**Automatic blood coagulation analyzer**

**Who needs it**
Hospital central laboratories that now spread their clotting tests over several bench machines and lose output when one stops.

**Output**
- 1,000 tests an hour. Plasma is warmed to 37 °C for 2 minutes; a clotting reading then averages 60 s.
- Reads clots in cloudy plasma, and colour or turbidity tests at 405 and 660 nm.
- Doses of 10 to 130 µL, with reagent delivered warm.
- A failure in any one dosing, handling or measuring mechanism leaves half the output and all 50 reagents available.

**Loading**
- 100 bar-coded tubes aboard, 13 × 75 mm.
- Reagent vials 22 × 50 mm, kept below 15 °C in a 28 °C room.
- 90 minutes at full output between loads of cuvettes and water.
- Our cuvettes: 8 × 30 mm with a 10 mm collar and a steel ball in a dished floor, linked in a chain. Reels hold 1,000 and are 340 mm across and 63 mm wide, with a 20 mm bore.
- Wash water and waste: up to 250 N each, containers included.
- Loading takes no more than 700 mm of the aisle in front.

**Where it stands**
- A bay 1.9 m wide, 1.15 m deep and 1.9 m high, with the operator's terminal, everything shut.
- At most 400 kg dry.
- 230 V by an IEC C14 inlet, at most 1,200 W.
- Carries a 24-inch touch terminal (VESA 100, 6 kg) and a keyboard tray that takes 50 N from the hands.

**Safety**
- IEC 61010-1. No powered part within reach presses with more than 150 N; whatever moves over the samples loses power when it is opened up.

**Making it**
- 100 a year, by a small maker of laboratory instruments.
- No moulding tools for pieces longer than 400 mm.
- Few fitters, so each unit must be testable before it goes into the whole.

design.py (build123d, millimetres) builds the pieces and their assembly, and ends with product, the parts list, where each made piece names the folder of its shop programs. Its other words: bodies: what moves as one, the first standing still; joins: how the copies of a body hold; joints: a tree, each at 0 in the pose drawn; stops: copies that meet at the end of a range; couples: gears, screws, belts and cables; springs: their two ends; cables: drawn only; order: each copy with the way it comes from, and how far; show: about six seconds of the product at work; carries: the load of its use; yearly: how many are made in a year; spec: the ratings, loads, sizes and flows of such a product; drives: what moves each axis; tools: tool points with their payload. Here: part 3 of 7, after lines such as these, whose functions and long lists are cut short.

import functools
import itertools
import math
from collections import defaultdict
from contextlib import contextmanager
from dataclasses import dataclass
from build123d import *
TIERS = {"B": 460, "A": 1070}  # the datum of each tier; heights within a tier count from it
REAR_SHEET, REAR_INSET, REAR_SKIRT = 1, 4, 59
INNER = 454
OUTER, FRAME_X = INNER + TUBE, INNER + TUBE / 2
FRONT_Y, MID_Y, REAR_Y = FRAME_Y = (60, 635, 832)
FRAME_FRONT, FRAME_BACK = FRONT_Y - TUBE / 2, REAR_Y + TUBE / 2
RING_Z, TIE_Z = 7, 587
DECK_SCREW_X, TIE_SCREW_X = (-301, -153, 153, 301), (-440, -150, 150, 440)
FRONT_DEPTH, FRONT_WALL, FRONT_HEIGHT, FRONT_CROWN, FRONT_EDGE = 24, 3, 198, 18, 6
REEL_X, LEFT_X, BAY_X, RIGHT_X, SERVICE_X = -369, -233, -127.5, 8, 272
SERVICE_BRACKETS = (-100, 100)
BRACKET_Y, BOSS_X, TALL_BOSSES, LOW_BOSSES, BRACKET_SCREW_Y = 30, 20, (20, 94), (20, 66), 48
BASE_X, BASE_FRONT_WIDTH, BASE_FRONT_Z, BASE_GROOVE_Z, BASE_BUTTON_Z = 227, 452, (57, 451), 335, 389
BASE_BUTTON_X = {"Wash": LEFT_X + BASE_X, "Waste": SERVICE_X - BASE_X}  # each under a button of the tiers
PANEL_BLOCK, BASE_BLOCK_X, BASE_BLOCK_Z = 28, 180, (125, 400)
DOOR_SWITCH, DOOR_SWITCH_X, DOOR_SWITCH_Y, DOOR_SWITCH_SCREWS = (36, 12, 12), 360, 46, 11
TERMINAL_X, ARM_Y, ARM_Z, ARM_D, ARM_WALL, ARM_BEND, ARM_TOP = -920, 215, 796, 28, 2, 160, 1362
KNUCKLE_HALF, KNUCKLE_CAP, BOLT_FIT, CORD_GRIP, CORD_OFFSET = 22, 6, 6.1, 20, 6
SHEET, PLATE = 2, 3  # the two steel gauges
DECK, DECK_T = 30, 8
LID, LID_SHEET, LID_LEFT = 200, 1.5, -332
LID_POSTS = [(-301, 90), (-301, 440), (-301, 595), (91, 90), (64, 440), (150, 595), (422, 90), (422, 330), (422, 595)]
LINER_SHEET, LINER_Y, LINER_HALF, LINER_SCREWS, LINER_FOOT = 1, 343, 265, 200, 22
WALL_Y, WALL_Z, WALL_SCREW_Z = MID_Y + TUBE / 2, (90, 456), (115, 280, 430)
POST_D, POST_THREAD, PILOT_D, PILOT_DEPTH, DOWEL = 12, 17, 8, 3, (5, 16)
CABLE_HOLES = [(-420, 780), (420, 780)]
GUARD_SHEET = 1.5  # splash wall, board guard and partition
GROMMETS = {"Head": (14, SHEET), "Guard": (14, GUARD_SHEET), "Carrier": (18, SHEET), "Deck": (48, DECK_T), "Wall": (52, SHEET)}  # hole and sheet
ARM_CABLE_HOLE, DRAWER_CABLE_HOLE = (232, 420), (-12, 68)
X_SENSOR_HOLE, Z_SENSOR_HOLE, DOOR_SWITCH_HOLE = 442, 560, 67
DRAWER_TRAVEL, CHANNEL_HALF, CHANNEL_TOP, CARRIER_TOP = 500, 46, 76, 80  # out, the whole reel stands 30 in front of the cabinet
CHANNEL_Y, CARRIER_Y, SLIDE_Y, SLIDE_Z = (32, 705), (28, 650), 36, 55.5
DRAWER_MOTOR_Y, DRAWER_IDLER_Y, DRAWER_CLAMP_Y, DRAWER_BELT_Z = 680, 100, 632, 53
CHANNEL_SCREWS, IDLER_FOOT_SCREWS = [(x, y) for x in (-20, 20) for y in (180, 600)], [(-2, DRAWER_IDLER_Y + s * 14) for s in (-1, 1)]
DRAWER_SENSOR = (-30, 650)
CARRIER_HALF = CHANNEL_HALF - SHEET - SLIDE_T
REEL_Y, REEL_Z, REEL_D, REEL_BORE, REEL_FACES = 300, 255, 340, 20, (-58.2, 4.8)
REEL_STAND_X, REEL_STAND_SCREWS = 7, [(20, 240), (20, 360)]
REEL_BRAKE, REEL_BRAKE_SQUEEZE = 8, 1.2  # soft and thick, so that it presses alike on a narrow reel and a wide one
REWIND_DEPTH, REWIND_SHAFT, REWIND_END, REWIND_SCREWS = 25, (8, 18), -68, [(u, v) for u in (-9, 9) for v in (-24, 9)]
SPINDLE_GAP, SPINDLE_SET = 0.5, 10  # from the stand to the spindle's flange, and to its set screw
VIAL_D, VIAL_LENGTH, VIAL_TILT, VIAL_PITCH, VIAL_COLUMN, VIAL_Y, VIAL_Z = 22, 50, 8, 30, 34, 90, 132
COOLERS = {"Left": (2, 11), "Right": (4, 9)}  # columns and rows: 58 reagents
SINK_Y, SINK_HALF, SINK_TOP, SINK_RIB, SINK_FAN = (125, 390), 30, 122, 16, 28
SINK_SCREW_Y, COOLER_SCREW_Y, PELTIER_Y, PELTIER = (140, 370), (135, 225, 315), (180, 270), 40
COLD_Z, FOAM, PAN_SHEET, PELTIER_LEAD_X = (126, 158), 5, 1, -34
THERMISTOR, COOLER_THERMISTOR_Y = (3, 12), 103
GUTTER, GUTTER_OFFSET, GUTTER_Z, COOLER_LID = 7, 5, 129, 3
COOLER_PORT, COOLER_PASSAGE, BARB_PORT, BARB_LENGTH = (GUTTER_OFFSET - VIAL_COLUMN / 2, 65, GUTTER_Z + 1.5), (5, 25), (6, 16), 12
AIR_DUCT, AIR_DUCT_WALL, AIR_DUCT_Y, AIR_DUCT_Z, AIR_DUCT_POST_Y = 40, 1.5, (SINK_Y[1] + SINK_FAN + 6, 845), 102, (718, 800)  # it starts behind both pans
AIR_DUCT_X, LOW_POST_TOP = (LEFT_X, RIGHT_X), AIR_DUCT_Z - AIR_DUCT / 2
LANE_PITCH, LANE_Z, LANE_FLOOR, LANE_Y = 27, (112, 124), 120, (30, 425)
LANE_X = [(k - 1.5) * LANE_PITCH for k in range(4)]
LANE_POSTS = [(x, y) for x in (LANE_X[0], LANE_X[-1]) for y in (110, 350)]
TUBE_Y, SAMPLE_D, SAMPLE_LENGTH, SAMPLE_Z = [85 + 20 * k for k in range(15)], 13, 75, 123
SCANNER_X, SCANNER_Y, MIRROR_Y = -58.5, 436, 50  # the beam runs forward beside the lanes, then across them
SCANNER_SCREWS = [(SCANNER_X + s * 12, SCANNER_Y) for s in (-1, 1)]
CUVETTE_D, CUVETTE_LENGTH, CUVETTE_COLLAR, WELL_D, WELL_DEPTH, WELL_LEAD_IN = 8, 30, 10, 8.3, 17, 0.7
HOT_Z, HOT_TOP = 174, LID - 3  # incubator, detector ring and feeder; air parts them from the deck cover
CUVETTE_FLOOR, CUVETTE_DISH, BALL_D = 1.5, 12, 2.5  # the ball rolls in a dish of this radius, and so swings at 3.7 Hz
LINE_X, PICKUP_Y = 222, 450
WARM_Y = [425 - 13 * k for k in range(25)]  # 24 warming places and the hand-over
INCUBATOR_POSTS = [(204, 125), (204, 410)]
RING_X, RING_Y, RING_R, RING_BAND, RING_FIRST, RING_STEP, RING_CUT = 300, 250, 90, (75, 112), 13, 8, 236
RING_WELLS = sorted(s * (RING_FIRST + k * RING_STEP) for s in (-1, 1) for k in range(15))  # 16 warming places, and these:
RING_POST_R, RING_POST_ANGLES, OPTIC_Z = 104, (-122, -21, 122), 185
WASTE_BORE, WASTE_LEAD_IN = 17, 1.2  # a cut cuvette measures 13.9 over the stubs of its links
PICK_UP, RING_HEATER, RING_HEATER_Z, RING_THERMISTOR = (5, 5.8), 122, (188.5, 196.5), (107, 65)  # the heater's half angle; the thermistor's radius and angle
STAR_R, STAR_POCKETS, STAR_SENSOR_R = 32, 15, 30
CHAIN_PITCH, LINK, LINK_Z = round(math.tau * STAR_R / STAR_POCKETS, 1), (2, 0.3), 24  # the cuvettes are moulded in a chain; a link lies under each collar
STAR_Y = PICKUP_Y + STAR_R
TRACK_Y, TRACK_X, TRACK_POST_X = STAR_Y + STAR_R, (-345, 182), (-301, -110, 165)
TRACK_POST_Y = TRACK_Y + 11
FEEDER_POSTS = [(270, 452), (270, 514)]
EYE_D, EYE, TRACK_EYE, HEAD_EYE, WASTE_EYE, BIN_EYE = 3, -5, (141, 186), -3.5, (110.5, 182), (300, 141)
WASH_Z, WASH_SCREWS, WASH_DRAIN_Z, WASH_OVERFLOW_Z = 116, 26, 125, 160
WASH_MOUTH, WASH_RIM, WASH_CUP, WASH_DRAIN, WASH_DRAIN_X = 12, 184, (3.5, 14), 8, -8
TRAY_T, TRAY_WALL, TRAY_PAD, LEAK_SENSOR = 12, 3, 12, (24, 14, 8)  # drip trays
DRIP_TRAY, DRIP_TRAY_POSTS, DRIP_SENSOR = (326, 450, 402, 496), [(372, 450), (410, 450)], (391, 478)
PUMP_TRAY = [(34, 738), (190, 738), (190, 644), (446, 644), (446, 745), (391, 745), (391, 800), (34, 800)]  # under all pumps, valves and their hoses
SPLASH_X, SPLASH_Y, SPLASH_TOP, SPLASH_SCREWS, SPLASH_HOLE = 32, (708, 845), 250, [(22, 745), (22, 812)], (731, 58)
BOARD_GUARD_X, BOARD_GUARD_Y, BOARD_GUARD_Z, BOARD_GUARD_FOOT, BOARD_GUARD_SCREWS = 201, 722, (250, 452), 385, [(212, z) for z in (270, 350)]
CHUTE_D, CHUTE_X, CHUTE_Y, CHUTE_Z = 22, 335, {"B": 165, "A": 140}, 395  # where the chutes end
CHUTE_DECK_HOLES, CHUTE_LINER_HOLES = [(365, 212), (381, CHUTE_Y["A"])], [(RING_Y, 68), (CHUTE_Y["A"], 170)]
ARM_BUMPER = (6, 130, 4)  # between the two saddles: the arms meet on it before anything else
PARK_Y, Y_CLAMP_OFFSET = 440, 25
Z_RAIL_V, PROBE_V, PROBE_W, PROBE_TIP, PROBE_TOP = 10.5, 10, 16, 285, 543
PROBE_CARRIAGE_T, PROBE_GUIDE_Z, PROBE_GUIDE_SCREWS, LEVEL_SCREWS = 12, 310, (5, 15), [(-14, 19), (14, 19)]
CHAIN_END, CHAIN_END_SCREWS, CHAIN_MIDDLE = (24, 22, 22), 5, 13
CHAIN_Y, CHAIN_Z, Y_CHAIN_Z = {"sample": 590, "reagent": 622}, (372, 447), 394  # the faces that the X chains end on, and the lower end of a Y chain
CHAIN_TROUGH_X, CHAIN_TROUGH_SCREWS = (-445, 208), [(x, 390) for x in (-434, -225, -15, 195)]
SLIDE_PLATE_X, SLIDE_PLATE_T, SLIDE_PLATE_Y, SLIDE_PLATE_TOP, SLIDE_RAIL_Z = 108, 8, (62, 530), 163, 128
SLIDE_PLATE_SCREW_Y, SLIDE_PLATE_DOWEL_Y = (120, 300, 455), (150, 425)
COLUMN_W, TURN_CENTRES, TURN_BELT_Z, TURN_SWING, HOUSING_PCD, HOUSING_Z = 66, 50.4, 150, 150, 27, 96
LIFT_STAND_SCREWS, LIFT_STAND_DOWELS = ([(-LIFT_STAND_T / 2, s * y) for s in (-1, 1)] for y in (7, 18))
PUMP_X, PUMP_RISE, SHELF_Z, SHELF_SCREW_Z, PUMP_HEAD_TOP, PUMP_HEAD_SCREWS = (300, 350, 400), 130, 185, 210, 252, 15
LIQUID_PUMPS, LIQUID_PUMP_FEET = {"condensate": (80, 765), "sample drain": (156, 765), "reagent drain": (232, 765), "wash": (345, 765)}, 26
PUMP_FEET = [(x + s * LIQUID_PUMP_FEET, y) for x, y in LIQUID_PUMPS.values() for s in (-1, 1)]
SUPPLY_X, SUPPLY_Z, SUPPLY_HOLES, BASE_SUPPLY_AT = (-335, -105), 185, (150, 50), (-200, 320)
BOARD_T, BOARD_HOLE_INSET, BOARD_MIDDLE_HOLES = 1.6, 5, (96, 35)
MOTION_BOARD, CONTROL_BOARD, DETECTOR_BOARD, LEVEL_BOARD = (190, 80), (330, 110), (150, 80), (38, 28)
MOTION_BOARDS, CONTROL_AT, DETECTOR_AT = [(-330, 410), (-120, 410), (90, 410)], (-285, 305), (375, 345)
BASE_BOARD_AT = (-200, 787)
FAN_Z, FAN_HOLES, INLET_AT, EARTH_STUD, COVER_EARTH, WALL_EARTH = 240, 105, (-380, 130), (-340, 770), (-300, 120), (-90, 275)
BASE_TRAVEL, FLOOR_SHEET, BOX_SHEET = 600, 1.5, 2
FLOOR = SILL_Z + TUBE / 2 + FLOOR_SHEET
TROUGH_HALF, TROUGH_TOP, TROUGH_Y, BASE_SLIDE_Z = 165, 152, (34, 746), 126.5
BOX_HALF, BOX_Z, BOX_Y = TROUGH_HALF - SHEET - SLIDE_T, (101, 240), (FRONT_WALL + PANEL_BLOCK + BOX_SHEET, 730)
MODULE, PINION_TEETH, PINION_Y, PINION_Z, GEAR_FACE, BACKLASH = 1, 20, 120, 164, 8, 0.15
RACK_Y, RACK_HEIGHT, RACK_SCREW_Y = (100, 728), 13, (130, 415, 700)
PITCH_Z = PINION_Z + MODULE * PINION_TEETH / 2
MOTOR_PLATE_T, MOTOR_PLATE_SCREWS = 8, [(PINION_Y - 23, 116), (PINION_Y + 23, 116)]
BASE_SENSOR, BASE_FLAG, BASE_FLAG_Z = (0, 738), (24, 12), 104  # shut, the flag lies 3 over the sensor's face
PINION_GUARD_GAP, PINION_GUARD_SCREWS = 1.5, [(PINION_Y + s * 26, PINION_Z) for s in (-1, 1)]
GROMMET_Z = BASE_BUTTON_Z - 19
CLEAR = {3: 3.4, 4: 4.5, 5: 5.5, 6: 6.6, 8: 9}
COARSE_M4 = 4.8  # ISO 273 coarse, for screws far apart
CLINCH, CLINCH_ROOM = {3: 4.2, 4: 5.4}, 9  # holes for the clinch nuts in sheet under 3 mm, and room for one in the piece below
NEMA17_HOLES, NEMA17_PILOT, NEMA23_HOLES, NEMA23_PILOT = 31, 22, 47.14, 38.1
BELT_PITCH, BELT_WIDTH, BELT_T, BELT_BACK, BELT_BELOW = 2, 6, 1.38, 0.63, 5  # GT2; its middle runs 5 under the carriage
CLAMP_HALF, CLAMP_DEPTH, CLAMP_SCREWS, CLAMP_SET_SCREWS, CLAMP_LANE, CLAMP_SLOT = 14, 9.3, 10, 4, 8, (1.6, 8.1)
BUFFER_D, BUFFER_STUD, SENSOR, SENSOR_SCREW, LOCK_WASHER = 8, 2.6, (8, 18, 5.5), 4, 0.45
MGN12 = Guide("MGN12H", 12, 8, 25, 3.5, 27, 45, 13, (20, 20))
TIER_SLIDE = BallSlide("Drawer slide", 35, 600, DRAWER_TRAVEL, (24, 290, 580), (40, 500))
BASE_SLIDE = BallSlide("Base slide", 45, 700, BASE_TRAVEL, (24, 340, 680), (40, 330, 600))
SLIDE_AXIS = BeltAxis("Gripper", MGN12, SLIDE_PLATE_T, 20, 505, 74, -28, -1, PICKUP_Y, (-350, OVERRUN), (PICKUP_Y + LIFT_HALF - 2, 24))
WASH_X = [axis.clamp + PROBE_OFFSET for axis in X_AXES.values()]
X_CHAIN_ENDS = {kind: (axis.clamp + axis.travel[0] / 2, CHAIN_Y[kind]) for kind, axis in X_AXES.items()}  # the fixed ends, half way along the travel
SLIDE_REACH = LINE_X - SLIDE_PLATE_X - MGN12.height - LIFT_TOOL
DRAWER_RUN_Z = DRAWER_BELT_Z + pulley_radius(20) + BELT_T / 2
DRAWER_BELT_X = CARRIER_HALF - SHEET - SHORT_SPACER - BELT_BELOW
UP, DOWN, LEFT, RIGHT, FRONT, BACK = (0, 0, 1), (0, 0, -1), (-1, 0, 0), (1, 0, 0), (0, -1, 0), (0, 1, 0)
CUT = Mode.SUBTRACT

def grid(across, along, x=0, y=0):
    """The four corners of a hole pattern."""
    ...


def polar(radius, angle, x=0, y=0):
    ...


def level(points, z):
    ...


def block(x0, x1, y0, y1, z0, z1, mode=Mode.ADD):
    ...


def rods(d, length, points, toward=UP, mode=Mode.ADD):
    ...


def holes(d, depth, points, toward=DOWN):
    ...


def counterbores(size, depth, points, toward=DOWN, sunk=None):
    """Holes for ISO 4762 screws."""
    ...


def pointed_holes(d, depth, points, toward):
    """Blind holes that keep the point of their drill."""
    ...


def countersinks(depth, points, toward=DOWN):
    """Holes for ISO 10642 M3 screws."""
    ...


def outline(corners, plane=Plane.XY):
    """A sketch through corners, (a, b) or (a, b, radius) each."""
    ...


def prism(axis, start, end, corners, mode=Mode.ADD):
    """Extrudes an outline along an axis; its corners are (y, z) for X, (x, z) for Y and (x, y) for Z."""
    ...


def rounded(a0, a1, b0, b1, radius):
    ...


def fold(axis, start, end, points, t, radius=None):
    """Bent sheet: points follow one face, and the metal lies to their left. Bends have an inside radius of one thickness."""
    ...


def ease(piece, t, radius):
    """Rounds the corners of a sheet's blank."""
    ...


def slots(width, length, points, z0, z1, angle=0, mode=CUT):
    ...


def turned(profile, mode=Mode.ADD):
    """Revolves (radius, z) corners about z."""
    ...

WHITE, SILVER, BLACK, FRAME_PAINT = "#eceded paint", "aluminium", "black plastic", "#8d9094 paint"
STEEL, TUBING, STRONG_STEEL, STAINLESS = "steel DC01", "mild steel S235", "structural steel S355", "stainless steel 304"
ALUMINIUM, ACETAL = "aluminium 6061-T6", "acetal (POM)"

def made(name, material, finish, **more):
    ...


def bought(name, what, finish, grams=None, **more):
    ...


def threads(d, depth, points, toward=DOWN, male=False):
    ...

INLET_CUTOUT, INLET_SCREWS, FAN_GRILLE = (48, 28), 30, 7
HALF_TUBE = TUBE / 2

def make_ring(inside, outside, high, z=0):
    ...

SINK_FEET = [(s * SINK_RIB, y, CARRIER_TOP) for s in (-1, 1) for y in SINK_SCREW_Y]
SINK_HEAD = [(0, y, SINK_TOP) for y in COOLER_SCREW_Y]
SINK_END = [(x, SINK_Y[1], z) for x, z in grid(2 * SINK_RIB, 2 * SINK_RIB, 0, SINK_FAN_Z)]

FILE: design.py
@bought("Heat sink", f"extruded heat sink 60 x 42 x {SINK_Y[1] - SINK_Y[0]}", SILVER, 875, threads=threads(4, 10, SINK_FEET, UP) + threads(4, 12, SINK_HEAD) + threads(3, 9, SINK_END, FRONT))
def make_heat_sink():
    with BuildPart() as sink:
        block(-SINK_HALF, SINK_HALF, *SINK_Y, SINK_TOP - 6, SINK_TOP)
        for x, t in [(0, 6), *((s * x, t) for s in (-1, 1) for x, t in ((8, 1.5), (SINK_RIB, 6), (24, 1.5), (SINK_HALF - 0.75, 1.5)))]:
            block(x - t / 2, x + t / 2, *SINK_Y, CARRIER_TOP, SINK_TOP)
        holes(4, 10, SINK_FEET, UP)
        holes(4, 12, SINK_HEAD)
        holes(3, 9, SINK_END, FRONT)
    return sink.part


def make_fan(size, deep, pitch, hole):
    with BuildPart() as fan:
        prism("Z", 0, deep, rounded(-size / 2, size / 2, -size / 2, size / 2, size / 12))
        holes(0.94 * size, deep, [(0, 0, deep)])
        rods(0.42 * size, deep, [(0, 0, 0)])
        block(-size / 2, size / 2, -size / 40, size / 40, 0, 1.5)
        with Locations((0, 0, deep / 2 + 0.5)), PolarLocations(0.32 * size, 7):
            Box(0.26 * size, 0.2 * size, size / 60, rotation=(35, 0, 0))
        holes(hole, deep, level(grid(pitch, pitch), deep))
    return fan.part


bought("Cooler fan", f"fan 40 x {SINK_FAN}, 12 V 5 W", BLACK, 45)(lambda: make_fan(40, SINK_FAN, 2 * SINK_RIB, CLEAR[3]))
bought("Cabinet fan", "fan 120 x 25, 24 V 4 W", BLACK, 150)(lambda: make_fan(120, 25, FAN_HOLES, CLEAR[4]))


def make_pad(long, wide, high):
    with BuildPart() as pad:
        block(-long / 2, long / 2, -wide / 2, wide / 2, 0, high)
    return pad.part


bought("Peltier module", "sealed Peltier module 40 x 40, 12 V 30 W", "white plastic", 24)(lambda: make_pad(PELTIER, PELTIER, COLD_Z[0] - SINK_TOP))
bought("Heater foil", "foil heater 24 V 20 W with thermistor and thermal fuse", "#c8761e plastic", 3)(lambda: make_pad(18, 70, 1))
bought("Arm bumper", "self-adhesive urethane bumper strip {} x {} x {}".format(*ARM_BUMPER), "black rubber", 3.7, material="rubber PU")(lambda: make_pad(*ARM_BUMPER))
bought("Leak sensor", "self-adhesive leak sensor 24 V", "#2b62a8 plastic", 4)(lambda: make_pad(*LEAK_SENSOR))


@bought("Ring heater", "self-adhesive polyimide strip heater 8 x 480, 24 V 20 W, with thermal fuse", "#c8761e plastic", 4, flexible=True)
def make_ring_heater():
    """It runs the whole length of the ring, so that each well gets the heat that it loses."""
    with BuildPart() as heater:
        section = outline(rounded(RING_BAND[1], RING_BAND[1] + 0.6, *RING_HEATER_Z, 0), Plane.XZ.rotated((0, 0, -RING_HEATER)))
        revolve(section, Axis.Z, 2 * RING_HEATER)
    return heater.part


def make_lamp():
    with BuildPart() as lamp:
        turned([(0, -1), (1.9, -1), (1.9, 0), (1.5, 0), (1.5, 4.5, 1.2), (0, 4.5)])
    return lamp.part


bought("Optical lamp", "two-chip light diode 3 mm, 405 and 660 nm, common anode", "clear", 0.06)(make_lamp)
bought("Photodiode", "photodiode 3 mm", BLACK, 0.06)(make_lamp)


@bought("Scanner", "bar code scanner module 24 V 2 W", BLACK, 30, threads=threads(3, 5, level(SCANNER_SCREWS, 0), UP))
def make_scanner():
    x, y = SCANNER_X, SCANNER_Y
    with BuildPart() as scanner:
        prism("Z", 0, 36, rounded(x - 20, x + 20, y - 14, y + 14, 3))
        block(x - 15, x + 15, y - 14, y - 12, 18, 32, CUT)
        holes(3, 5, level(SCANNER_SCREWS, 0), UP)
    return scanner.part


@bought("Scanner mirror", "45 degree deflecting mirror 8 x 8 x 50 with a tapped foot", SILVER, 5, threads=threads(3, 5, [(0, 0, 0)], UP))
def make_scanner_mirror():
    with BuildPart() as mirror:
        block(-4, 4, -4, 4, 0, 6)
        prism("Z", 6, 50, [(-4, -4), (4, -4), (-4, 4)])
        holes(3, 5, [(0, 0, 0)], UP)
    return mirror.part


def make_supply():
    with BuildPart() as supply:
        block(-107.5, 107.5, -57.5, 57.5, 0, 30)
        block(-107.5, -92, -56, 56, 16, 30, CUT)  # over the terminal strip
        with Locations((10, 0, 30)), GridLocations(14, 44, 11, 2):
            Box(5, 36, 2, mode=CUT)
        holes(4, 6, level(grid(*SUPPLY_HOLES), 0), UP)
    return supply.part


for name, what, grams in (("Motion supply", "power supply 230 V to 24 V 350 W", 760), ("Cooling supply", "power supply 230 V to 12 V 200 W", 660), ("Base supply", "power supply 230 V to 24 V 150 W", 600)):
    bought(name, f"{what}, with terminal cover", SILVER, grams, threads=threads(4, 6, level(grid(*SUPPLY_HOLES), 0), UP))(make_supply)

INLET_EARS = [(s * INLET_SCREWS, 0, 0) for s in (-1, 1)]


@bought("Mains inlet", "IEC C14 inlet with two-pole main switch, filter and fuses, 250 V 10 A", BLACK, 100, threads=threads(4, 4, INLET_EARS))
def make_mains_inlet():
    a, b = INLET_CUTOUT[0] / 2 - 0.3, INLET_CUTOUT[1] / 2 - 0.3
    with BuildPart() as inlet:
        block(-a, a, -b, b, -40, REAR_SHEET)
        prism("Z", -4, 0, rounded(-INLET_SCREWS - 6, INLET_SCREWS + 6, -b - 2, b + 2, 4))
        prism("Z", -16, REAR_SHEET, [(-20, -8), (4, -8), (4, 3), (-1, 8), (-15, 8), (-20, 3)], CUT)
        prism("X", 9, 20, [(-9, REAR_SHEET), (9, REAR_SHEET), (9, REAR_SHEET + 4), (0, REAR_SHEET + 1.5), (-9, REAR_SHEET + 1)])  # the switch's rocker
        holes(4, 4, INLET_EARS)
    return inlet.part


PUMP_PORT, PUMP_PORT_Z = 9, 74


def make_pump(ports):
    with BuildPart() as pump:
        prism("Z", 0, 3, rounded(-LIQUID_PUMP_FEET - 6, LIQUID_PUMP_FEET + 6, -10, 10, 4))
        block(-17, 17, -17, 17, 0, PUMP_PORT_Z - 12)
        rods(28, 45, [(0, 17, 20)], BACK)
        rods(3.2, 12, [(k * PUMP_PORT, 0, PUMP_PORT_Z) for k in ports], DOWN)
        holes(CLEAR[4], 3, [(s * LIQUID_PUMP_FEET, 0, 3) for s in (-1, 1)])
    return pump.part


bought("Liquid pump", "diaphragm pump 24 V 6 W, 600 mL/min, with relief valve at 2 bar", "#3a3c40 plastic", 190)(lambda: make_pump((-1, 1)))
bought("Condensate pump", "two-tube peristaltic pump 24 V 6 W, 2 x 20 mL/min, with a common outlet", "#3a3c40 plastic", 150)(lambda: make_pump((-1, 0, 1)))


@bought("Valve", "solenoid valve 24 V 2.5 W on a tee, port M6", "#d8cfb8 plastic", 45, threads=threads(6, 13.5, [(0, 0, 0)], male=True))
def make_valve():
    """Its port is always open to the probe's tube; powered, it lets the wash water in."""
    with BuildPart() as valve:
        rods(6, 13.5, [(0, 0, 0)], DOWN)
        rods(26, 36, [(0, 0, 0)])
        for d, y in ((3.2, -7), (2, 7)):
            rods(d, 9, [(0, y, 36)])
        holes(1.5, 20, [(0, 0, -13.5)], UP)
    return valve.part


@bought("Piston", "ceramic piston 4 mm on a floating joint M3 with 0.5 mm of side play", "white plastic", 10, threads=threads(3, 7, [(0, 0, 0)], UP))
def make_piston():
    with BuildPart() as piston:
        turned([(0, 0), (5, 0), (5, 14), (2, 14), (2, 70.5), (1.5, 71), (0, 71)])
        holes(3, 7, [(0, 0, 0)], UP)
    return piston.part


PISTON_BUSH = (4.04, 6.5, 6)
bought("Piston bush", "PEEK guide bush 4 x 6.5 x 6", "#b9a98a plastic", 0.2)(lambda: make_ring(*PISTON_BUSH))


@bought("Hose barb", "hose barb M6 with captive O-ring and hose clip, for hose 4 x 2.5", "white plastic", 0.6, threads=threads(6, 12, [(0, 0, 0)], male=True))
def make_hose_barb():
    with BuildPart() as barb:
        turned([(0.9, -12), (3, -12), (3, 0), (4.5, 0), (4.5, 3), (1.35, 3), (1.35, 8), (1.7, 8), (1.2, BARB_LENGTH), (0.9, BARB_LENGTH)])
    return barb.part


@bought("Reel knob", "knurled thumb screw M6 x 10", BLACK, 9, threads=threads(6, 10, [(0, 0, 0)], male=True))
def make_reel_knob():
    with BuildPart() as knob:
        turned([(0, -10), (3, -10), (3, 0), (16, 0), (16, 7, 2), (0, 7)])
    return knob.part


# What the analyzer works on


@bought("Cuvette reel", "reel of 1000 bead cuvettes, wound in two lanes", "#d5d2cc plastic", 1400, prop=True)
def make_cuvette_reel():
    wide, r = REEL_FACES[1] - REEL_FACES[0], REEL_D / 2
    with BuildPart() as reel:
        turned([(REEL_BORE / 2, 0), (r, 0), (r, 1), (r - 8, 1), (r - 8, wide - 1), (r, wide - 1), (r, wide), (REEL_BORE / 2, wide)])
    return reel.part


BEAD_CUVETTE = "bead cuvette 8 x 30 with a dished floor and a magnetic steel ball"

@bought("Cuvette", BEAD_CUVETTE, "clear", 0.65, prop=True)
def make_cuvette():
    r, collar, top, bore = CUVETTE_D / 2, CUVETTE_COLLAR / 2, CUVETTE_LENGTH, CUVETTE_D / 2 - 0.8
    rim = CUVETTE_FLOOR + CUVETTE_DISH - math.sqrt(CUVETTE_DISH**2 - bore**2)
    with BuildPart() as cuvette:
        with BuildSketch(Plane.XZ):
            with BuildLine():
                wall = Polyline((0, CUVETTE_FLOOR), (0, 0), (r - 1, 0), (r, 1), (r, LINK_Z), (collar, LINK_Z), (collar, top - 0.9), (collar - 0.9, top), (bore, top), (bore, rim))
                RadiusArc(wall @ 1, wall @ 0, CUVETTE_DISH)
            make_face()
        revolve(axis=Axis.Z)
        for s in (-1, 1):  # half a link on each side
            block(s * (r - 0.4), s * CHAIN_PITCH / 2, -LINK[0] / 2, LINK[0] / 2, LINK_Z - LINK[1], LINK_Z)
    return cuvette.part


@bought("Cuvette ball", BEAD_CUVETTE, "steel", 0.06, prop=True)
def make_cuvette_ball():
    with BuildPart() as ball, Locations((0, 0, CUVETTE_FLOOR + BALL_D / 2)):
        Sphere(BALL_D / 2)
    return ball.part


@bought("Sample tube", "blood tube 13 x 75", "clear", 4, prop=True)
def make_sample_tube():
    r = SAMPLE_D / 2
    with BuildPart() as sample:
        turned([(0, 0), (r, 0, 4), (r, SAMPLE_LENGTH), (r - 1, SAMPLE_LENGTH), (r - 1, 1, 3), (0, 1)])
    return sample.part


@bought("Reagent vial", "glass vial 22 x 50", "clear", 11, prop=True, material="glass")
def make_reagent_vial():
    r, top = VIAL_D / 2, VIAL_LENGTH
    with BuildPart() as vial:
        turned([(0, 0), (r, 0), (r, top - 12), (8, top - 8), (8, top), (6.5, top), (6.5, top - 8.5), (r - 1.2, top - 12.5), (r - 1.2, 1.5), (0, 1.5)])
    return vial.part


TANK, BIN = (270, 400, 270), (270, 160, 250)
WASH_TANK_WIDTH = 205  # it brims at 21 L, and so stays under 250 N
TANK_NECK, TANK_Y, BIN_Y = (140, 294), {"wash": 250, "waste": 398}, 116  # with its drawer out, each lifts straight up


def canister(width):
    a, b, high = width / 2, TANK[1] / 2, TANK[2]
    with BuildPart() as tank:
        prism("Z", 0, high, rounded(-a, a, -b, b, 30))
        rods(56, TANK_NECK[1] - high, [(0, TANK_NECK[0], high)])
        prism("X", -12, 12, [(-70, high), (70, high), (70, high + 40, 16), (-70, high + 40, 16)])
        prism("X", -12, 12, [(-54, high), (54, high), (54, high + 28, 8), (-54, high + 28, 8)], CUT)
        prism("Z", 2, high - 2, rounded(2 - a, a - 2, 2 - b, b - 2, 28), CUT)
        holes(14, 28, [(0, *TANK_NECK)])
    return tank.part


@bought("Tank", "HDPE canister 25 L with handle; its cap has self-sealing hose couplings and a two-pole float switch set at 21.5 L", "#f1efe6 plastic", 1200, material="HDPE")
def make_tank():
    return canister(TANK[0])


@bought("Wash tank", "HDPE canister 20 L, 21 L to the brim, with handle; its cap has self-sealing hose couplings and a two-pole float switch", "#f1efe6 plastic", 1000, material="HDPE")
def make_wash_tank():
    return canister(WASH_TANK_WIDTH)


@bought("Cuvette bin", "HDPE bin 10 L", "#e8c93a plastic", 500, material="HDPE")
def make_cuvette_bin():
    a, b, high = BIN[0] / 2, BIN[1] / 2, BIN[2]
    with BuildPart() as pail:
        prism("Z", 0, high, rounded(-a, a, -b, b, 20))
        prism("Z", 2, high, rounded(2 - a, a - 2, 2 - b, b - 2, 18), CUT)
    return pail.part


# ================================================================ Base


def board_holes(size, x=0, y=0):
    (pitch, v), columns = BOARD_MIDDLE_HOLES, (-1, 0, 1) if size[0] > 300 else (0,) if size[0] > 150 else ()
    middle = [(x + k * pitch, y + s * v) for k in columns for s in (-1, 1)]
    return grid(size[0] - 2 * BOARD_HOLE_INSET, size[1] - 2 * BOARD_HOLE_INSET, x, y) + middle


DECK_SCREWS = [(x, y) for x in DECK_SCREW_X for y in FRAME_Y]
TROUGH_SCREWS = [(x - BASE_X, y) for x, y in DECK_SCREWS if x > 0 and y < REAR_Y]
BASE_SENSOR_SCREW = (BASE_SENSOR[0] - SENSOR_SCREW, BASE_SENSOR[1])


@made("Base floor", "galvanised steel DX51D", "zinc steel")
def make_base_floor():
    x = INNER - 1
    with BuildPart() as floor:
        fold("Y", FRAME_FRONT, FRAME_BACK - 1, [(-x, 14), (-x, 0), (x, 0), (x, 14)], FLOOR_SHEET)
        holes(CLEAR[5], FLOOR_SHEET, level(DECK_SCREWS, FLOOR_SHEET))
        holes(CLEAR[4], FLOOR_SHEET, [(*EARTH_STUD, FLOOR_SHEET)])
        holes(CLINCH_ROOM, FLOOR_SHEET, [(s * BASE_X + BASE_SENSOR_SCREW[0], BASE_SENSOR_SCREW[1], FLOOR_SHEET) for s in (-1, 1)])
        holes(4.2, FLOOR_SHEET, level(board_holes(MOTION_BOARD, *BASE_BOARD_AT), FLOOR_SHEET))
    return floor.part


@made("Drawer trough", STEEL, "zinc steel")
def make_drawer_trough():
    x = TROUGH_HALF
    with BuildPart() as trough:
        fold("Y", *TROUGH_Y, [(-x, TROUGH_TOP), (-x, FLOOR), (x, FLOOR), (x, TROUGH_TOP)], SHEET)
        ease(trough, SHEET, 4)
        holes(CLEAR[5], SHEET, level(TROUGH_SCREWS, FLOOR + SHEET))
        holes(COARSE_M4, 2 * x, [(x, SLIDE_Y + y, BASE_SLIDE_Z) for y in BASE_SLIDE.fixed_screws], LEFT)
        countersinks(SHEET, [(x - SHEET, y, z) for y, z in MOTOR_PLATE_SCREWS], RIGHT)  # flush under the slide
        holes(CLINCH[3], SHEET, [(*BASE_SENSOR_SCREW, FLOOR + SHEET)])
    return trough.part


RACK_SCREW_Z = PITCH_Z + 7


@made("Drawer box", STEEL, FRAME_PAINT)
def make_drawer_box():
    x = BOX_HALF
    with BuildPart() as box:
        fold("Y", *BOX_Y, [(-x, BOX_Z[1]), (-x, BOX_Z[0]), (x, BOX_Z[0]), (x, BOX_Z[1])], BOX_SHEET)
        holes(CLINCH[4], 2 * x, [(x, SLIDE_Y + y, BASE_SLIDE_Z) for y in BASE_SLIDE.moving_screws], LEFT)
        holes(CLEAR[5], BOX_SHEET, [(x, y, RACK_SCREW_Z) for y in RACK_SCREW_Y], LEFT)  # wide for M4, to set the mesh
    return box.part


BASE_BLOCKS = [(s * BASE_BLOCK_X, z) for s in (-1, 1) for z in BASE_BLOCK_Z]


@made("Drawer head", STEEL, FRAME_PAINT)
def make_drawer_head():
    with BuildPart() as head:
        prism("Z", 0, BOX_SHEET, rounded(-BASE_BLOCK_X - 18, BASE_BLOCK_X + 18, BOX_Z[0] - 4, BASE_BLOCK_Z[1] + 18, 8))
        holes(CLEAR[4], BOX_SHEET, level(BASE_BLOCKS, BOX_SHEET))
        holes(GROMMETS["Head"][0], BOX_SHEET, [(x, GROMMET_Z, BOX_SHEET) for x in BASE_BUTTON_X.values()])  # for the button's lead
    return head.part


@made("Drawer tail", STEEL, FRAME_PAINT)
def make_drawer_tail():
    with BuildPart() as tail:
        prism("Z", 0, BOX_SHEET, rounded(-BOX_HALF, BOX_HALF, *BOX_Z, 4))
    return tail.part


@made("Drawer flag", STEEL, FRAME_PAINT)
def make_drawer_flag():
    """Welded to the tail; it passes over the home sensor."""
    half, long = BASE_FLAG[0] / 2, BASE_FLAG[1]
    with BuildPart() as flag:
        prism("Z", 0, BOX_SHEET, [(-half, 0), (half, 0), (half, long, 2), (-half, long, 2)])
    return flag.part


@made("Drawer motor plate", ALUMINIUM, SILVER)
def make_drawer_motor_plate():
    t = MOTOR_PLATE_T
    with BuildPart() as plate:
        prism("Z", 0, t, rounded(PINION_Y - 33, PINION_Y + 33, MOTOR_PLATE_SCREWS[0][1] - 10, PINION_Z + 32, 4))
        holes(NEMA23_PILOT + 0.1, t, [(PINION_Y, PINION_Z, t)])
        holes(4, t, level(grid(NEMA23_HOLES, NEMA23_HOLES, PINION_Y, PINION_Z), t))
        holes(3, t, level(MOTOR_PLATE_SCREWS + PINION_GUARD_SCREWS, t))
    return plate.part


PINION_GUARD_T = TROUGH_HALF - BOX_HALF - PINION_GUARD_GAP


@made("Pinion guard", ACETAL, BLACK)
def make_pinion_guard():
    """Fills the room before and behind the pinion, and follows the rack's teeth and side too closely for a finger. Drawn like the motor plate, whose face is z = 0."""
    t, gap, half, r = PINION_GUARD_T, PINION_GUARD_GAP, 33, MODULE * (PINION_TEETH / 2 + 1) + 2
    low, ledge, top = TROUGH_TOP + gap, PITCH_Z - MODULE - gap, PITCH_Z + RACK_HEIGHT + 3
    with BuildPart() as guard:
        prism("X", PINION_Y - half, PINION_Y + half, [(low, 0), (low, -t), (ledge, -t), (ledge, GEAR_FACE - t), (top, GEAR_FACE - t), (top, 0)])
        slots(2 * r, 2 * r, [(PINION_Y, PINION_Z - r)], -t, 0, 90)
        counterbores(3, t, level(PINION_GUARD_SCREWS, -t), UP)
    return guard.part


PINION_HUB, PINION_SET = 10, 5


@made("Pinion", "steel C45", "blackened steel")
def make_pinion():
    """Teeth from z = 0 up, hub below; a tooth stands on +x."""
    pitch = MODULE * PINION_TEETH / 2
    base, tip, root = pitch * math.cos(math.radians(20)), pitch + MODULE, pitch - 1.25 * MODULE

    def half_angle(radius):
        involute = lambda r: math.tan(a := math.acos(min(base / r, 1))) - a
        return math.degrees((math.pi * MODULE / 2 - BACKLASH) / (2 * pitch) + involute(pitch) - involute(radius))

    with BuildPart() as pinion:
        with BuildSketch():
            with BuildLine():
                for middle in (k * 360 / PINION_TEETH for k in range(PINION_TEETH)):
                    flank = lambda s: [polar(r, middle + s * half_angle(r)) for r in (base, pitch, tip)]
                    foot = lambda s, turn=0: polar(root, middle + turn + s * half_angle(base))
                    Line(foot(-1), flank(-1)[0])
                    ThreePointArc(*flank(-1))
                    Line(flank(-1)[-1], flank(1)[-1])
                    ThreePointArc(*flank(1)[::-1])
                    Polyline(flank(1)[0], foot(1), foot(-1, 360 / PINION_TEETH))
            make_face()
        extrude(amount=GEAR_FACE)
        rods(16, PINION_HUB, [(0, 0, 0)], DOWN)
        holes(6.35, GEAR_FACE + PINION_HUB, [(0, 0, GEAR_FACE)])
        holes(3, 8, [(0, 0, -PINION_SET)], RIGHT)
    return pinion.part


RACK_GAPS = range(-5, 193)


@made("Drawer rack", "steel C45", "blackened steel")
def make_drawer_rack():
    """Along y, teeth down from the pitch line at z = 0; a gap stands at y = 0."""
    step, lean, (front, back) = math.pi * MODULE, math.tan(math.radians(20)), (y - PINION_Y for y in RACK_Y)
    gap = [(-step / 4 - MODULE * lean, -MODULE), (-step / 4 + 1.25 * MODULE * lean, 1.25 * MODULE)]
    gap += [(-y, z) for y, z in gap[::-1]]
    with BuildPart() as rack:
        prism("X", 0, GEAR_FACE, [(front, -MODULE), *[(k * step + y, z) for k in RACK_GAPS for y, z in gap], (back, -MODULE), (back, RACK_HEIGHT - MODULE), (front, RACK_HEIGHT - MODULE)])
        holes(4, GEAR_FACE, [(0, y - PINION_Y, RACK_SCREW_Z - PITCH_Z) for y in RACK_SCREW_Y], RIGHT)
    return rack.part


# ================================================================ Deck and walls of a tier

DRAWERS = {"reel drawer": REEL_X, "left cooler": LEFT_X, "right cooler": RIGHT_X}
DRAWER_SENSOR_SCREW = (DRAWER_SENSOR[0], DRAWER_SENSOR[1] + SENSOR_SCREW)
LINER_FOOT_X = INNER - LINER_FOOT + 7
RING_POSTS = [polar(RING_POST_R, angle, RING_X, RING_Y) for angle in RING_POST_ANGLES]
TRACK_POSTS = [(x, TRACK_POST_Y) for x in TRACK_POST_X]
HOT_POSTS = INCUBATOR_POSTS + RING_POSTS + TRACK_POSTS + FEEDER_POSTS
BAY_POSTS = [(BAY_X + x, y) for x, y in LANE_POSTS]
SLIDE_FEET = [(SLIDE_PLATE_X - SLIDE_PLATE_T / 2, y) for y in SLIDE_PLATE_SCREW_Y]
DECK_DOWELS = [(SLIDE_PLATE_X - SLIDE_PLATE_T / 2, y) for y in SLIDE_PLATE_DOWEL_Y] + [(RING_X + y, RING_Y + COLUMN_W - x) for x, y in LIFT_STAND_DOWELS]
STAND_FEET = [(RING_X + y, RING_Y + COLUMN_W - x) for x, y in LIFT_STAND_SCREWS]
AIR_DUCT_POSTS = [(x, y) for x in AIR_DUCT_X for y in AIR_DUCT_POST_Y]


@made("Deck plate", ALUMINIUM, SILVER)
def make_deck_plate():
    channels, nuts = ([(at + x, y) for at in DRAWERS.values() for x, y in spots] for spots in (CHANNEL_SCREWS, [*IDLER_FOOT_SCREWS, DRAWER_SENSOR_SCREW]))
    tapped = [(at + s * BOSS_X, BRACKET_SCREW_Y) for at in (BAY_X, *(SERVICE_X + x for x in SERVICE_BRACKETS)) for s in (-1, 1)]
    tapped += grid(2 * LINER_FOOT_X, 2 * LINER_SCREWS, 0, LINER_Y)
    tapped += PUMP_FEET + SPLASH_SCREWS
    with BuildPart() as deck:
        prism("Z", -DECK_T, 0, rounded(1 - INNER, INNER - 1, BRACKET_Y, FRAME_BACK - 1, 4))
        holes(4, DECK_T, level(tapped, 0))
        holes(CLEAR[4], DECK_T, level(channels + LID_POSTS + BAY_POSTS + AIR_DUCT_POSTS + DRIP_TRAY_POSTS + SLIDE_FEET + STAND_FEET + [EARTH_STUD], 0))
        holes(PILOT_D, DECK_T, level(HOT_POSTS, 0))  # wells and grippers are located from these reamed holes
        holes(DOWEL[0], DECK_T, level(DECK_DOWELS, 0))
        holes(3, DECK_T, level([*board_holes(DETECTOR_BOARD[::-1], *DETECTOR_AT), (BIN_EYE[0], BIN_EYE[1] + EYE - SENSOR_SCREW)], 0))
        holes(CLINCH_ROOM, DECK_T, level(nuts, 0))
        holes(CLEAR[5], DECK_T, level(DECK_SCREWS, 0))
        holes(GROMMETS["Deck"][0], DECK_T, level(CABLE_HOLES, 0))
        holes(CHUTE_D + 10, DECK_T, level(CHUTE_DECK_HOLES, 0))
    return deck.part


def cooler_wells(side):
    columns, rows = COOLERS[side]
    return [((i - (columns - 1) / 2) * VIAL_COLUMN, VIAL_Y + k * VIAL_PITCH) for i in range(columns) for k in range(rows)]


DOOR_SWITCH_NUTS = [(DOOR_SWITCH_X + s * DOOR_SWITCH_SCREWS, DOOR_SWITCH_Y) for s in (-1, 1)]
WASH_WELLS = [(x, PARK_Y + s * PROBE_V) for x in WASH_X for s in (-1, 1)]
WASH_FEET = [(x, PARK_Y + s * WASH_SCREWS) for x in WASH_X for s in (-1, 1)]


@made("Deck cover", "aluminium 5052-H32", "#c9cacc paint")
def make_deck_cover():
    """Lies over racks, coolers and wells, with a hole wherever a probe or a cuvette goes in."""
    post_x = LINE_X - SLIDE_REACH
    with BuildPart() as lid:
        with BuildSketch():
            add(outline(rounded(LID_LEFT, INNER - 2, FRONT_DEPTH + 4, WALL_Y - 2, 4)))
            openings = {
                SAMPLE_D + 1: [(BAY_X + x, y) for x in LANE_X for y in TUBE_Y],
                WASTE_BORE + 5: [(RING_X + RING_R, RING_Y)],
                16: [(at + x + 3, y) for side, at in (("Left", LEFT_X), ("Right", RIGHT_X)) for x, y in cooler_wells(side)] + [(RING_X, RING_Y)],
                9.5: [(LINE_X, y) for y in WARM_Y] + [polar(RING_R, angle, RING_X, RING_Y) for angle in RING_WELLS],
                12: [(DOOR_SWITCH_X, DOOR_SWITCH_HOLE)],
                2 * STAR_R + 12: [(LINE_X, STAR_Y)],
                CLEAR[4]: LID_POSTS + WASH_FEET,
                CLINCH[3]: DOOR_SWITCH_NUTS,
            }
            for d, points in openings.items():
                with Locations(*points):
                    Circle(d / 2, mode=CUT)
            with Locations(*[(x - WASH_MOUTH / 4, y) for x, y in WASH_WELLS]):
                SlotCenterToCenter(WASH_MOUTH / 2, WASH_MOUTH, mode=CUT)
            with Locations(((LID_LEFT + LINE_X) / 2, TRACK_Y - 0.5)):
                Rectangle(LINE_X - LID_LEFT, 12, mode=CUT)
            with Locations((post_x, PICKUP_Y + SLIDE_AXIS.travel[0] / 2 + 6)):
                RectangleRounded(13, 36 - SLIDE_AXIS.travel[0], 2, mode=CUT)
        extrude(amount=LID_SHEET)
    return lid.part


def deck_post(top):
    long, r = top - DECK, POST_D / 2
    with BuildPart() as post:
        turned([(0, 0), (r - 0.5, 0), (r, 0.5), (r, long - 0.5), (r - 0.5, long), (0, long)])
        holes(4, 14, [(0, 0, 0)], UP)
        holes(4, 14, [(0, 0, long)])
    return post.part


@made("Cover post", ALUMINIUM, SILVER)
def make_cover_post():
    return deck_post(LID)


@made("Insulating post", "stainless steel 303", "stainless steel")
def make_insulating_post():
    """Its pilots locate a heated block on the deck; it leaks 0.2 W."""
    long, r, pilot = HOT_Z - DECK, POST_D / 2, PILOT_D / 2 - 0.02
    low, high = 0.5 - DECK_T, long + PILOT_DEPTH - 0.5
    with BuildPart() as post:
        turned([(0, low), (pilot - 0.4, low), (pilot, low + 0.4), (pilot, 0), (r, 0), (r, long), (pilot, long), (pilot, high - 0.4), (pilot - 0.4, high), (0, high)])
        holes(4, POST_THREAD, [(0, 0, low)], UP)
        holes(4, POST_THREAD, [(0, 0, high)])
    return post.part


@made("Low post", ALUMINIUM, SILVER)
def make_low_post():
    return deck_post(LOW_POST_TOP)


@made("Air duct", "aluminium 6063-T6", SILVER)
def make_air_duct():
    a, wall = AIR_DUCT / 2, AIR_DUCT_WALL
    with BuildPart() as duct:
        prism("Y", *AIR_DUCT_Y, rounded(-a, a, -a, a, 0))
        prism("Y", *AIR_DUCT_Y, rounded(wall - a, a - wall, wall - a, a - wall, 0), CUT)
        holes(CLEAR[4], wall, [(0, y, -a) for y in AIR_DUCT_POST_Y], UP)
        holes(8.5, wall, [(0, y, a) for y in AIR_DUCT_POST_Y])  # for the driver
    return duct.part


def drip_tray(plan, screws):
    """Its screws go through pads as high as its rim."""
    rim = outline([(x, y, 9) for x, y in plan])
    with BuildPart() as tray:
        extrude(rim, TRAY_T)
        with BuildSketch(Plane.XY.offset(TRAY_WALL)):
            add(rim)
            offset(amount=-TRAY_WALL)
        extrude(amount=TRAY_T, mode=CUT)
        rods(TRAY_PAD, TRAY_T, level(screws, 0))
        holes(CLEAR[4], TRAY_T, level(screws, TRAY_T))
    return tray.part


@made("Drip tray", "PVC", "#8d9094 plastic")
def make_drip_tray():
    return drip_tray([corner[:2] for corner in rounded(*DRIP_TRAY, 0)], DRIP_TRAY_POSTS)


@made("Pump tray", "PVC", "#8d9094 plastic")
def make_pump_tray():
    return drip_tray(PUMP_TRAY, PUMP_FEET)


@made("Splash wall", "aluminium 5052-H32", SILVER)
def make_splash_wall():
    """Parts the pumps from the supplies."""
    with BuildPart() as wall:
        fold("Y", *SPLASH_Y, [(SPLASH_X - 16, DECK), (SPLASH_X, DECK), (SPLASH_X, SPLASH_TOP)], GUARD_SHEET)
        block(SPLASH_X - GUARD_SHEET, SPLASH_X, FRAME_BACK - 30, FRAME_BACK, FAN_Z - 64, SPLASH_TOP, CUT)  # for the cabinet fan
        ease(wall, GUARD_SHEET, 3)
        holes(CLEAR[4], GUARD_SHEET, level(SPLASH_SCREWS, DECK), UP)
        holes(GROMMETS["Guard"][0], GUARD_SHEET, [(SPLASH_X, *SPLASH_HOLE)], LEFT)
    return wall.part


@made("Board guard", "aluminium 5052-H32", SILVER)
def make_board_guard():
    """Stands on the back wall between the valves and the nearest motion board."""
    x, face, t, flange = BOARD_GUARD_X, WALL_Y + SHEET, GUARD_SHEET, 18
    with BuildPart() as guard:
        fold("Z", *BOARD_GUARD_Z, [(x, BOARD_GUARD_Y), (x, face), (x + flange, face)], t)
        block(x, x + flange, face, face + 5 * t, BOARD_GUARD_FOOT, BOARD_GUARD_Z[1], CUT)  # for the grommet
        ease(guard, t, 3)
        holes(CLEAR[4], t, [(u, face, z) for u, z in BOARD_GUARD_SCREWS], BACK)
    return guard.part


@made("Lane post", ALUMINIUM, SILVER)
def make_lane_post():
    return deck_post(LANE_Z[0])


@made("Liner", STEEL, FRAME_PAINT)
def make_liner():
    """A right one; a left one is turned end for end."""
    with BuildPart() as liner:
        fold("Y", -LINER_HALF, LINER_HALF, [(INNER - LINER_FOOT, DECK), (INNER, DECK), (INNER, TIE_Z + HALF_TUBE - 2)], LINER_SHEET)
        holes(CLEAR[4], LINER_SHEET, [(INNER, s * LINER_SCREWS, TIE_Z) for s in (-1, 1)], LEFT)
        holes(CLEAR[4], LINER_SHEET, [(LINER_FOOT_X, s * LINER_SCREWS, DECK) for s in (-1, 1)], UP)
        holes(CHUTE_D + 28, LINER_SHEET, [(INNER, y - LINER_Y, z) for y, z in CHUTE_LINER_HOLES], LEFT)
        holes(CORD_GRIP, LINER_SHEET, [(INNER, LINER_Y - ARM_Y, ARM_Z - TIERS["B"])], LEFT)
    return liner.part


LIFT_MOUNT = [(y, z) for z, y in grid(*MGN12.holes, SLIDE_RAIL_Z)]
SHELF_SCREWS = [(s * (PUMP_X[1] - PUMP_X[0]) / 2, SHELF_SCREW_Z) for s in (-1, 1)]
WALL_NUTS = {3: [(x + y, WALL_Y, z + PUMP_RISE) for x in PUMP_X for y, z in LIFT_MOUNT], 4: [(PUMP_X[1] + y, WALL_Y, z + PUMP_RISE) for y, z in SHELF_SCREWS] + [(x, WALL_Y, z) for x, z in BOARD_GUARD_SCREWS]}
WALL_BOARDS = [*(("Motion board", MOTION_BOARD, at) for at in MOTION_BOARDS), ("Control board", CONTROL_BOARD, CONTROL_AT)]


@made("Back wall", STEEL, FRAME_PAINT)
def make_back_wall():
    on = lambda points: [(x, WALL_Y, z) for x, z in points]
    with BuildPart() as wall:
        fold("X", -OUTER, OUTER, [(WALL_Y + 14, WALL_Z[1]), (WALL_Y, WALL_Z[1]), (WALL_Y, WALL_Z[0]), (WALL_Y + 14, WALL_Z[0])], SHEET)
        holes(CLEAR[4], SHEET, on([(s * FRAME_X, z) for s in (-1, 1) for z in WALL_SCREW_Z] + [p for x in SUPPLY_X for p in grid(*SUPPLY_HOLES, x, SUPPLY_Z)] + [WALL_EARTH]), BACK)
        holes(CLINCH[4], SHEET, on(CHAIN_TROUGH_SCREWS), BACK)
        for d, points in WALL_NUTS.items():
            holes(CLINCH[d], SHEET, points, BACK)
        holes(4.2, SHEET, on([p for _, size, at in WALL_BOARDS for p in board_holes(size, *at)]), BACK)
        holes(GROMMETS["Wall"][0], SHEET, on([ARM_CABLE_HOLE]), BACK)
        block(PUMP_X[0] - 30, OUTER, WALL_Y, WALL_Y + 14, WALL_Z[0], WALL_Z[0] + 3 * SHEET, CUT)  # the pumps' motors pass here
        for x in AIR_DUCT_X:
            block(x - AIR_DUCT / 2 - 2, x + AIR_DUCT / 2 + 2, WALL_Y, WALL_Y + 14, WALL_Z[0], AIR_DUCT_Z + AIR_DUCT / 2 + 2, CUT)
    return wall.part


CHAIN_TROUGH_NUTS = [(x + s * CHAIN_END_SCREWS, y) for x, y in X_CHAIN_ENDS.values() for s in (-1, 1)]


@made("Chain trough", "aluminium 5052-H32", SILVER)
def make_chain_trough():
    front, low = CHAIN_Y["sample"] - 16, CHAIN_Z[0] - SHEET
    with BuildPart() as trough:
        fold("X", *CHAIN_TROUGH_X, [(front, low + 14), (front, low), (WALL_Y, low), (WALL_Y, low + 28)], SHEET)
        ease(trough, SHEET, 3)
        holes(CLEAR[4], SHEET, [(x, WALL_Y, z) for x, z in CHAIN_TROUGH_SCREWS], FRONT)
        holes(CLINCH[3], SHEET, level(CHAIN_TROUGH_NUTS, low), UP)
    return trough.part


def make_board(size, screws=None):
    with BuildPart() as board:
        prism("Z", 0, BOARD_T, rounded(-size[0] / 2, size[0] / 2, -size[1] / 2, size[1] / 2, 2))
        holes(3.2, BOARD_T, level(screws or board_holes(size), BOARD_T))
    return board.part


@made("Motion board", "FR4", "green plastic")
def make_motion_board():
    return make_board(MOTION_BOARD)


@made("Control board", "FR4", "green plastic")
def make_control_board():
    return make_board(CONTROL_BOARD)


@made("Detector board", "FR4", "green plastic")
def make_detector_board():
    return make_board(DETECTOR_BOARD)


LEVEL_BOARD_V = 26


@made("Level board", "FR4", "green plastic")
def make_level_board():
    return make_board(LEVEL_BOARD, [(u, v - LEVEL_BOARD_V) for u, v in LEVEL_SCREWS])


# ================================================================ Drawers of a tier

CHANNEL_FLOOR = DECK + SHEET
CARRIER_NUTS = [(s * BOSS_X, BRACKET_SCREW_Y) for s in (-1, 1)] + REEL_STAND_SCREWS


@made("Drawer channel", STEEL, "zinc steel")
def make_drawer_channel():
    x = CHANNEL_HALF
    with BuildPart() as channel:
        fold("Y", *CHANNEL_Y, [(-x, CHANNEL_TOP), (-x, DECK), (x, DECK), (x, CHANNEL_TOP)], SHEET)
        ease(channel, SHEET, 3)
        holes(CLINCH[4], SHEET, level(CHANNEL_SCREWS + IDLER_FOOT_SCREWS, CHANNEL_FLOOR))
        holes(CLEAR[4], 2 * x, [(x, SLIDE_Y + y, SLIDE_Z) for y in TIER_SLIDE.fixed_screws], LEFT)
        holes(NEMA17_PILOT + 0.3, SHEET, [(x, DRAWER_MOTOR_Y, DRAWER_BELT_Z)], LEFT)
        holes(CLEAR[3], SHEET, [(x, y, z) for y, z in grid(NEMA17_HOLES, NEMA17_HOLES, DRAWER_MOTOR_Y, DRAWER_BELT_Z)], LEFT)
        holes(CLINCH[3], SHEET, [(*DRAWER_SENSOR_SCREW, CHANNEL_FLOOR)])
    return channel.part

@made("Drawer carrier", STEEL, "zinc steel")
def make_drawer_carrier():
    x, low = CARRIER_HALF, CHANNEL_FLOOR + SENSOR[2] + 2
    with BuildPart() as carrier:
        fold("Y", *CARRIER_Y, [(x, low), (x, CARRIER_TOP), (-x, CARRIER_TOP), (-x, low)], SHEET)
        ease(carrier, SHEET, 3)
        holes(CLINCH[4], 2 * x, [(x, SLIDE_Y + y, SLIDE_Z) for y in TIER_SLIDE.moving_screws], LEFT)
        holes(CLEAR[3], SHEET, [(x, DRAWER_CLAMP_Y + s * CLAMP_SCREWS, DRAWER_RUN_Z + CLAMP_LANE) for s in (-1, 1)], LEFT)
        holes(CLINCH[4], SHEET, level(CARRIER_NUTS, CARRIER_TOP))
        holes(CLEAR[4], SHEET, SINK_FEET)
        holes(GROMMETS["Carrier"][0], SHEET, [(*DRAWER_CABLE_HOLE, CARRIER_TOP)])
        holes(10, SHEET, [(a, y + DRAWER_TRAVEL, CARRIER_TOP) for a, y in IDLER_FOOT_SCREWS])  # with the drawer out, a key reaches the idler
        holes(CLEAR[4], SHEET, [(DRAWER_BELT_X, DRAWER_CLAMP_Y + s * CLAMP_SET_SCREWS, CARRIER_TOP) for s in (-1, 1)])  # and the belt's clamp
    return carrier.part


@made("Idler bracket", STEEL, "zinc steel")
def make_idler_bracket():
    face = DRAWER_BELT_X - BELT_BELOW
    with BuildPart() as bracket:
        fold("Y", DRAWER_IDLER_Y - 24, DRAWER_IDLER_Y + 24, [(-10, CHANNEL_FLOOR), (face, CHANNEL_FLOOR), (face, DRAWER_BELT_Z + 9)], PLATE)
        ease(bracket, PLATE, 3)
        holes(CLEAR[4], PLATE, [(face, DRAWER_IDLER_Y, DRAWER_BELT_Z)], LEFT)
        slots(CLEAR[4], 5, IDLER_FOOT_SCREWS, CHANNEL_FLOOR, CHANNEL_FLOOR + PLATE, 90)  # to tension the belt
    return bracket.part


@made("Belt clamp", ALUMINIUM, SILVER)
def make_belt_clamp():
    """An end of the belt is pushed into each end of the slot, and a set screw presses its teeth into the grooves. z = 0 is the carriage's face."""
    wide, deep = CLAMP_SLOT
    with BuildPart() as clamp:
        prism("Z", -CLAMP_DEPTH, 0, rounded(-CLAMP_HALF, CLAMP_HALF, -5, CLAMP_LANE + 5.5, 1))
        block(-CLAMP_HALF, CLAMP_HALF, -wide / 2, wide / 2, -deep, 0, CUT)
        holes(1.4, deep, [(k * BELT_PITCH, -wide / 2 - 0.3, 0) for k in range(-5, 6)])
        holes(3, CLAMP_DEPTH, [(s * CLAMP_SCREWS, CLAMP_LANE, 0) for s in (-1, 1)])
        holes(3, CLAMP_LANE + 5, [(s * CLAMP_SET_SCREWS, CLAMP_LANE + 5.5, -BELT_BELOW) for s in (-1, 1)], FRONT)
    return clamp.part


@made("Reel stand", STEEL, "#26262a paint")
def make_reel_stand():
    half, x = 85, REEL_STAND_X
    with BuildPart() as stand:
        fold("Y", REEL_Y - half, REEL_Y + half, [(x, REEL_Z + 22), (x, CARRIER_TOP), (CARRIER_HALF - 4, CARRIER_TOP)], PLATE)
        prism("X", x, CARRIER_HALF, [(REEL_Y - half, 0), (REEL_Y + half, 0), (REEL_Y + half, 170, 20), (REEL_Y + 14, REEL_Z + 20, 14), (REEL_Y - 14, REEL_Z + 20, 14), (REEL_Y - half, 170, 20)], Mode.INTERSECT)
        holes(REWIND_SHAFT[0] + 2, PLATE, [(x, REEL_Y, REEL_Z)], RIGHT)
        countersinks(PLATE, [(x, REEL_Y + u, REEL_Z + v) for u, v in REWIND_SCREWS], RIGHT)
        holes(CLEAR[4], PLATE, level(REEL_STAND_SCREWS, CARRIER_TOP), UP)
    return stand.part


SPINDLE = REEL_STAND_X - REEL_FACES[0] + REEL_BRAKE - REEL_BRAKE_SQUEEZE


@made("Reel spindle", ALUMINIUM, SILVER)
def make_reel_spindle():
    """The gearmotor's shaft carries it; z is 0 on the stand."""
    r = REEL_BORE / 2 - 0.1
    with BuildPart() as spindle:
        flange = REEL_STAND_X - REEL_FACES[1]
        turned([(0, SPINDLE_GAP), (15, SPINDLE_GAP), (15, flange), (r, flange), (r, SPINDLE - 1), (r - 1, SPINDLE), (0, SPINDLE)])
        holes(REWIND_SHAFT[0], REWIND_SHAFT[1], [(0, 0, SPINDLE_GAP)], UP)
        holes(4, r, [(0, 0, SPINDLE_SET)], RIGHT)
        holes(6, 18, [(0, 0, SPINDLE)])
    return spindle.part


def cooler_plan(side, more=0, radius=2):
    wells = cooler_wells(side)
    return rounded(wells[0][0] - 18 - more, wells[-1][0] + 18 + more, COOLER_PORT[1] - more, wells[-1][1] + 17 + more, radius)


def vial_seats(side):
    """Where each vial stands; they lean to the right."""
    return [(x - (COLD_Z[1] - VIAL_Z) * math.tan(math.radians(VIAL_TILT)), y, VIAL_Z) for x, y in cooler_wells(side)]


VIAL_AXIS = (math.sin(math.radians(VIAL_TILT)), 0, math.cos(math.radians(VIAL_TILT)))


def cooler_blank(side):
    with BuildPart() as cooler:
        prism("Z", *COLD_Z, cooler_plan(side))
        holes(VIAL_D + 1, VIAL_LENGTH, vial_seats(side), VIAL_AXIS)
        counterbores(4, COLD_Z[1] - COLD_Z[0], [(0, y, COLD_Z[1]) for y in COOLER_SCREW_Y])
        holes(THERMISTOR[0] + 0.1, THERMISTOR[1], [(0, COOLER_THERMISTOR_Y, COLD_Z[0])], UP)
    return cooler.part


def cooler_gutters(side):
    """One through each column of wells, and one across the first row."""
    columns, last = sorted({x + GUTTER_OFFSET for x, _ in cooler_wells(side)}), cooler_wells(side)[-1][1]
    with BuildPart() as gutters:
        slots(GUTTER, last - VIAL_Y, [(x, (VIAL_Y + last) / 2) for x in columns], GUTTER_Z, COLD_Z[1], 90, Mode.ADD)
        slots(GUTTER, columns[-1] - columns[0], [(GUTTER_OFFSET, VIAL_Y)], GUTTER_Z, COLD_Z[1], 0, Mode.ADD)
    return gutters.part


def cooler_block(side):
    with BuildPart() as cooler:
        add(cooler_blank(side))
        add(cooler_gutters(side), mode=CUT)
        holes(*BARB_PORT, [COOLER_PORT], BACK)
        pointed_holes(*COOLER_PASSAGE, [COOLER_PORT], BACK)
    return cooler.part


def cooler_openings(z, t, play):
    half = PELTIER / 2 + play
    for y in PELTIER_Y:
        block(-half, half, y - half, y + half, z, z + t, CUT)
        slots(5, -PELTIER_LEAD_X, [(PELTIER_LEAD_X / 2, y)], z, z + t)
    holes(5.5, t, [(0, y, z) for y in (*COOLER_SCREW_Y, COOLER_THERMISTOR_Y)], UP)


def cooler_pan(side):
    """Holds the foam that keeps the cold block from sweating."""
    (left, front, _), _, (right, back, _), _ = cooler_plan(side, FOAM + PAN_SHEET)
    top, bend = SINK_TOP + 26, 2 * PAN_SHEET
    with BuildPart() as pan:
        fold("Y", front + bend, back - bend, [(left, top), (left, SINK_TOP), (right, SINK_TOP), (right, top)], PAN_SHEET)
        fold("X", left + bend, right - bend, [(front, top), (front, SINK_TOP), (back, SINK_TOP), (back, top)], PAN_SHEET)
        cooler_openings(SINK_TOP, PAN_SHEET, 1)
        prism("Y", front, front + PAN_SHEET, rounded(COOLER_PORT[0] - 3.5, COOLER_PORT[0] + 3.5, COOLER_PORT[2] - 3.5, top + 5, 3), CUT)  # for the drain hose
    return pan.part


def cooler_mat(side):
    z = SINK_TOP + PAN_SHEET
    with BuildPart() as mat:
        prism("Z", z, COLD_Z[0], cooler_plan(side, FOAM - 1, 3))
        cooler_openings(z, COLD_Z[0] - z, 0)
    return mat.part
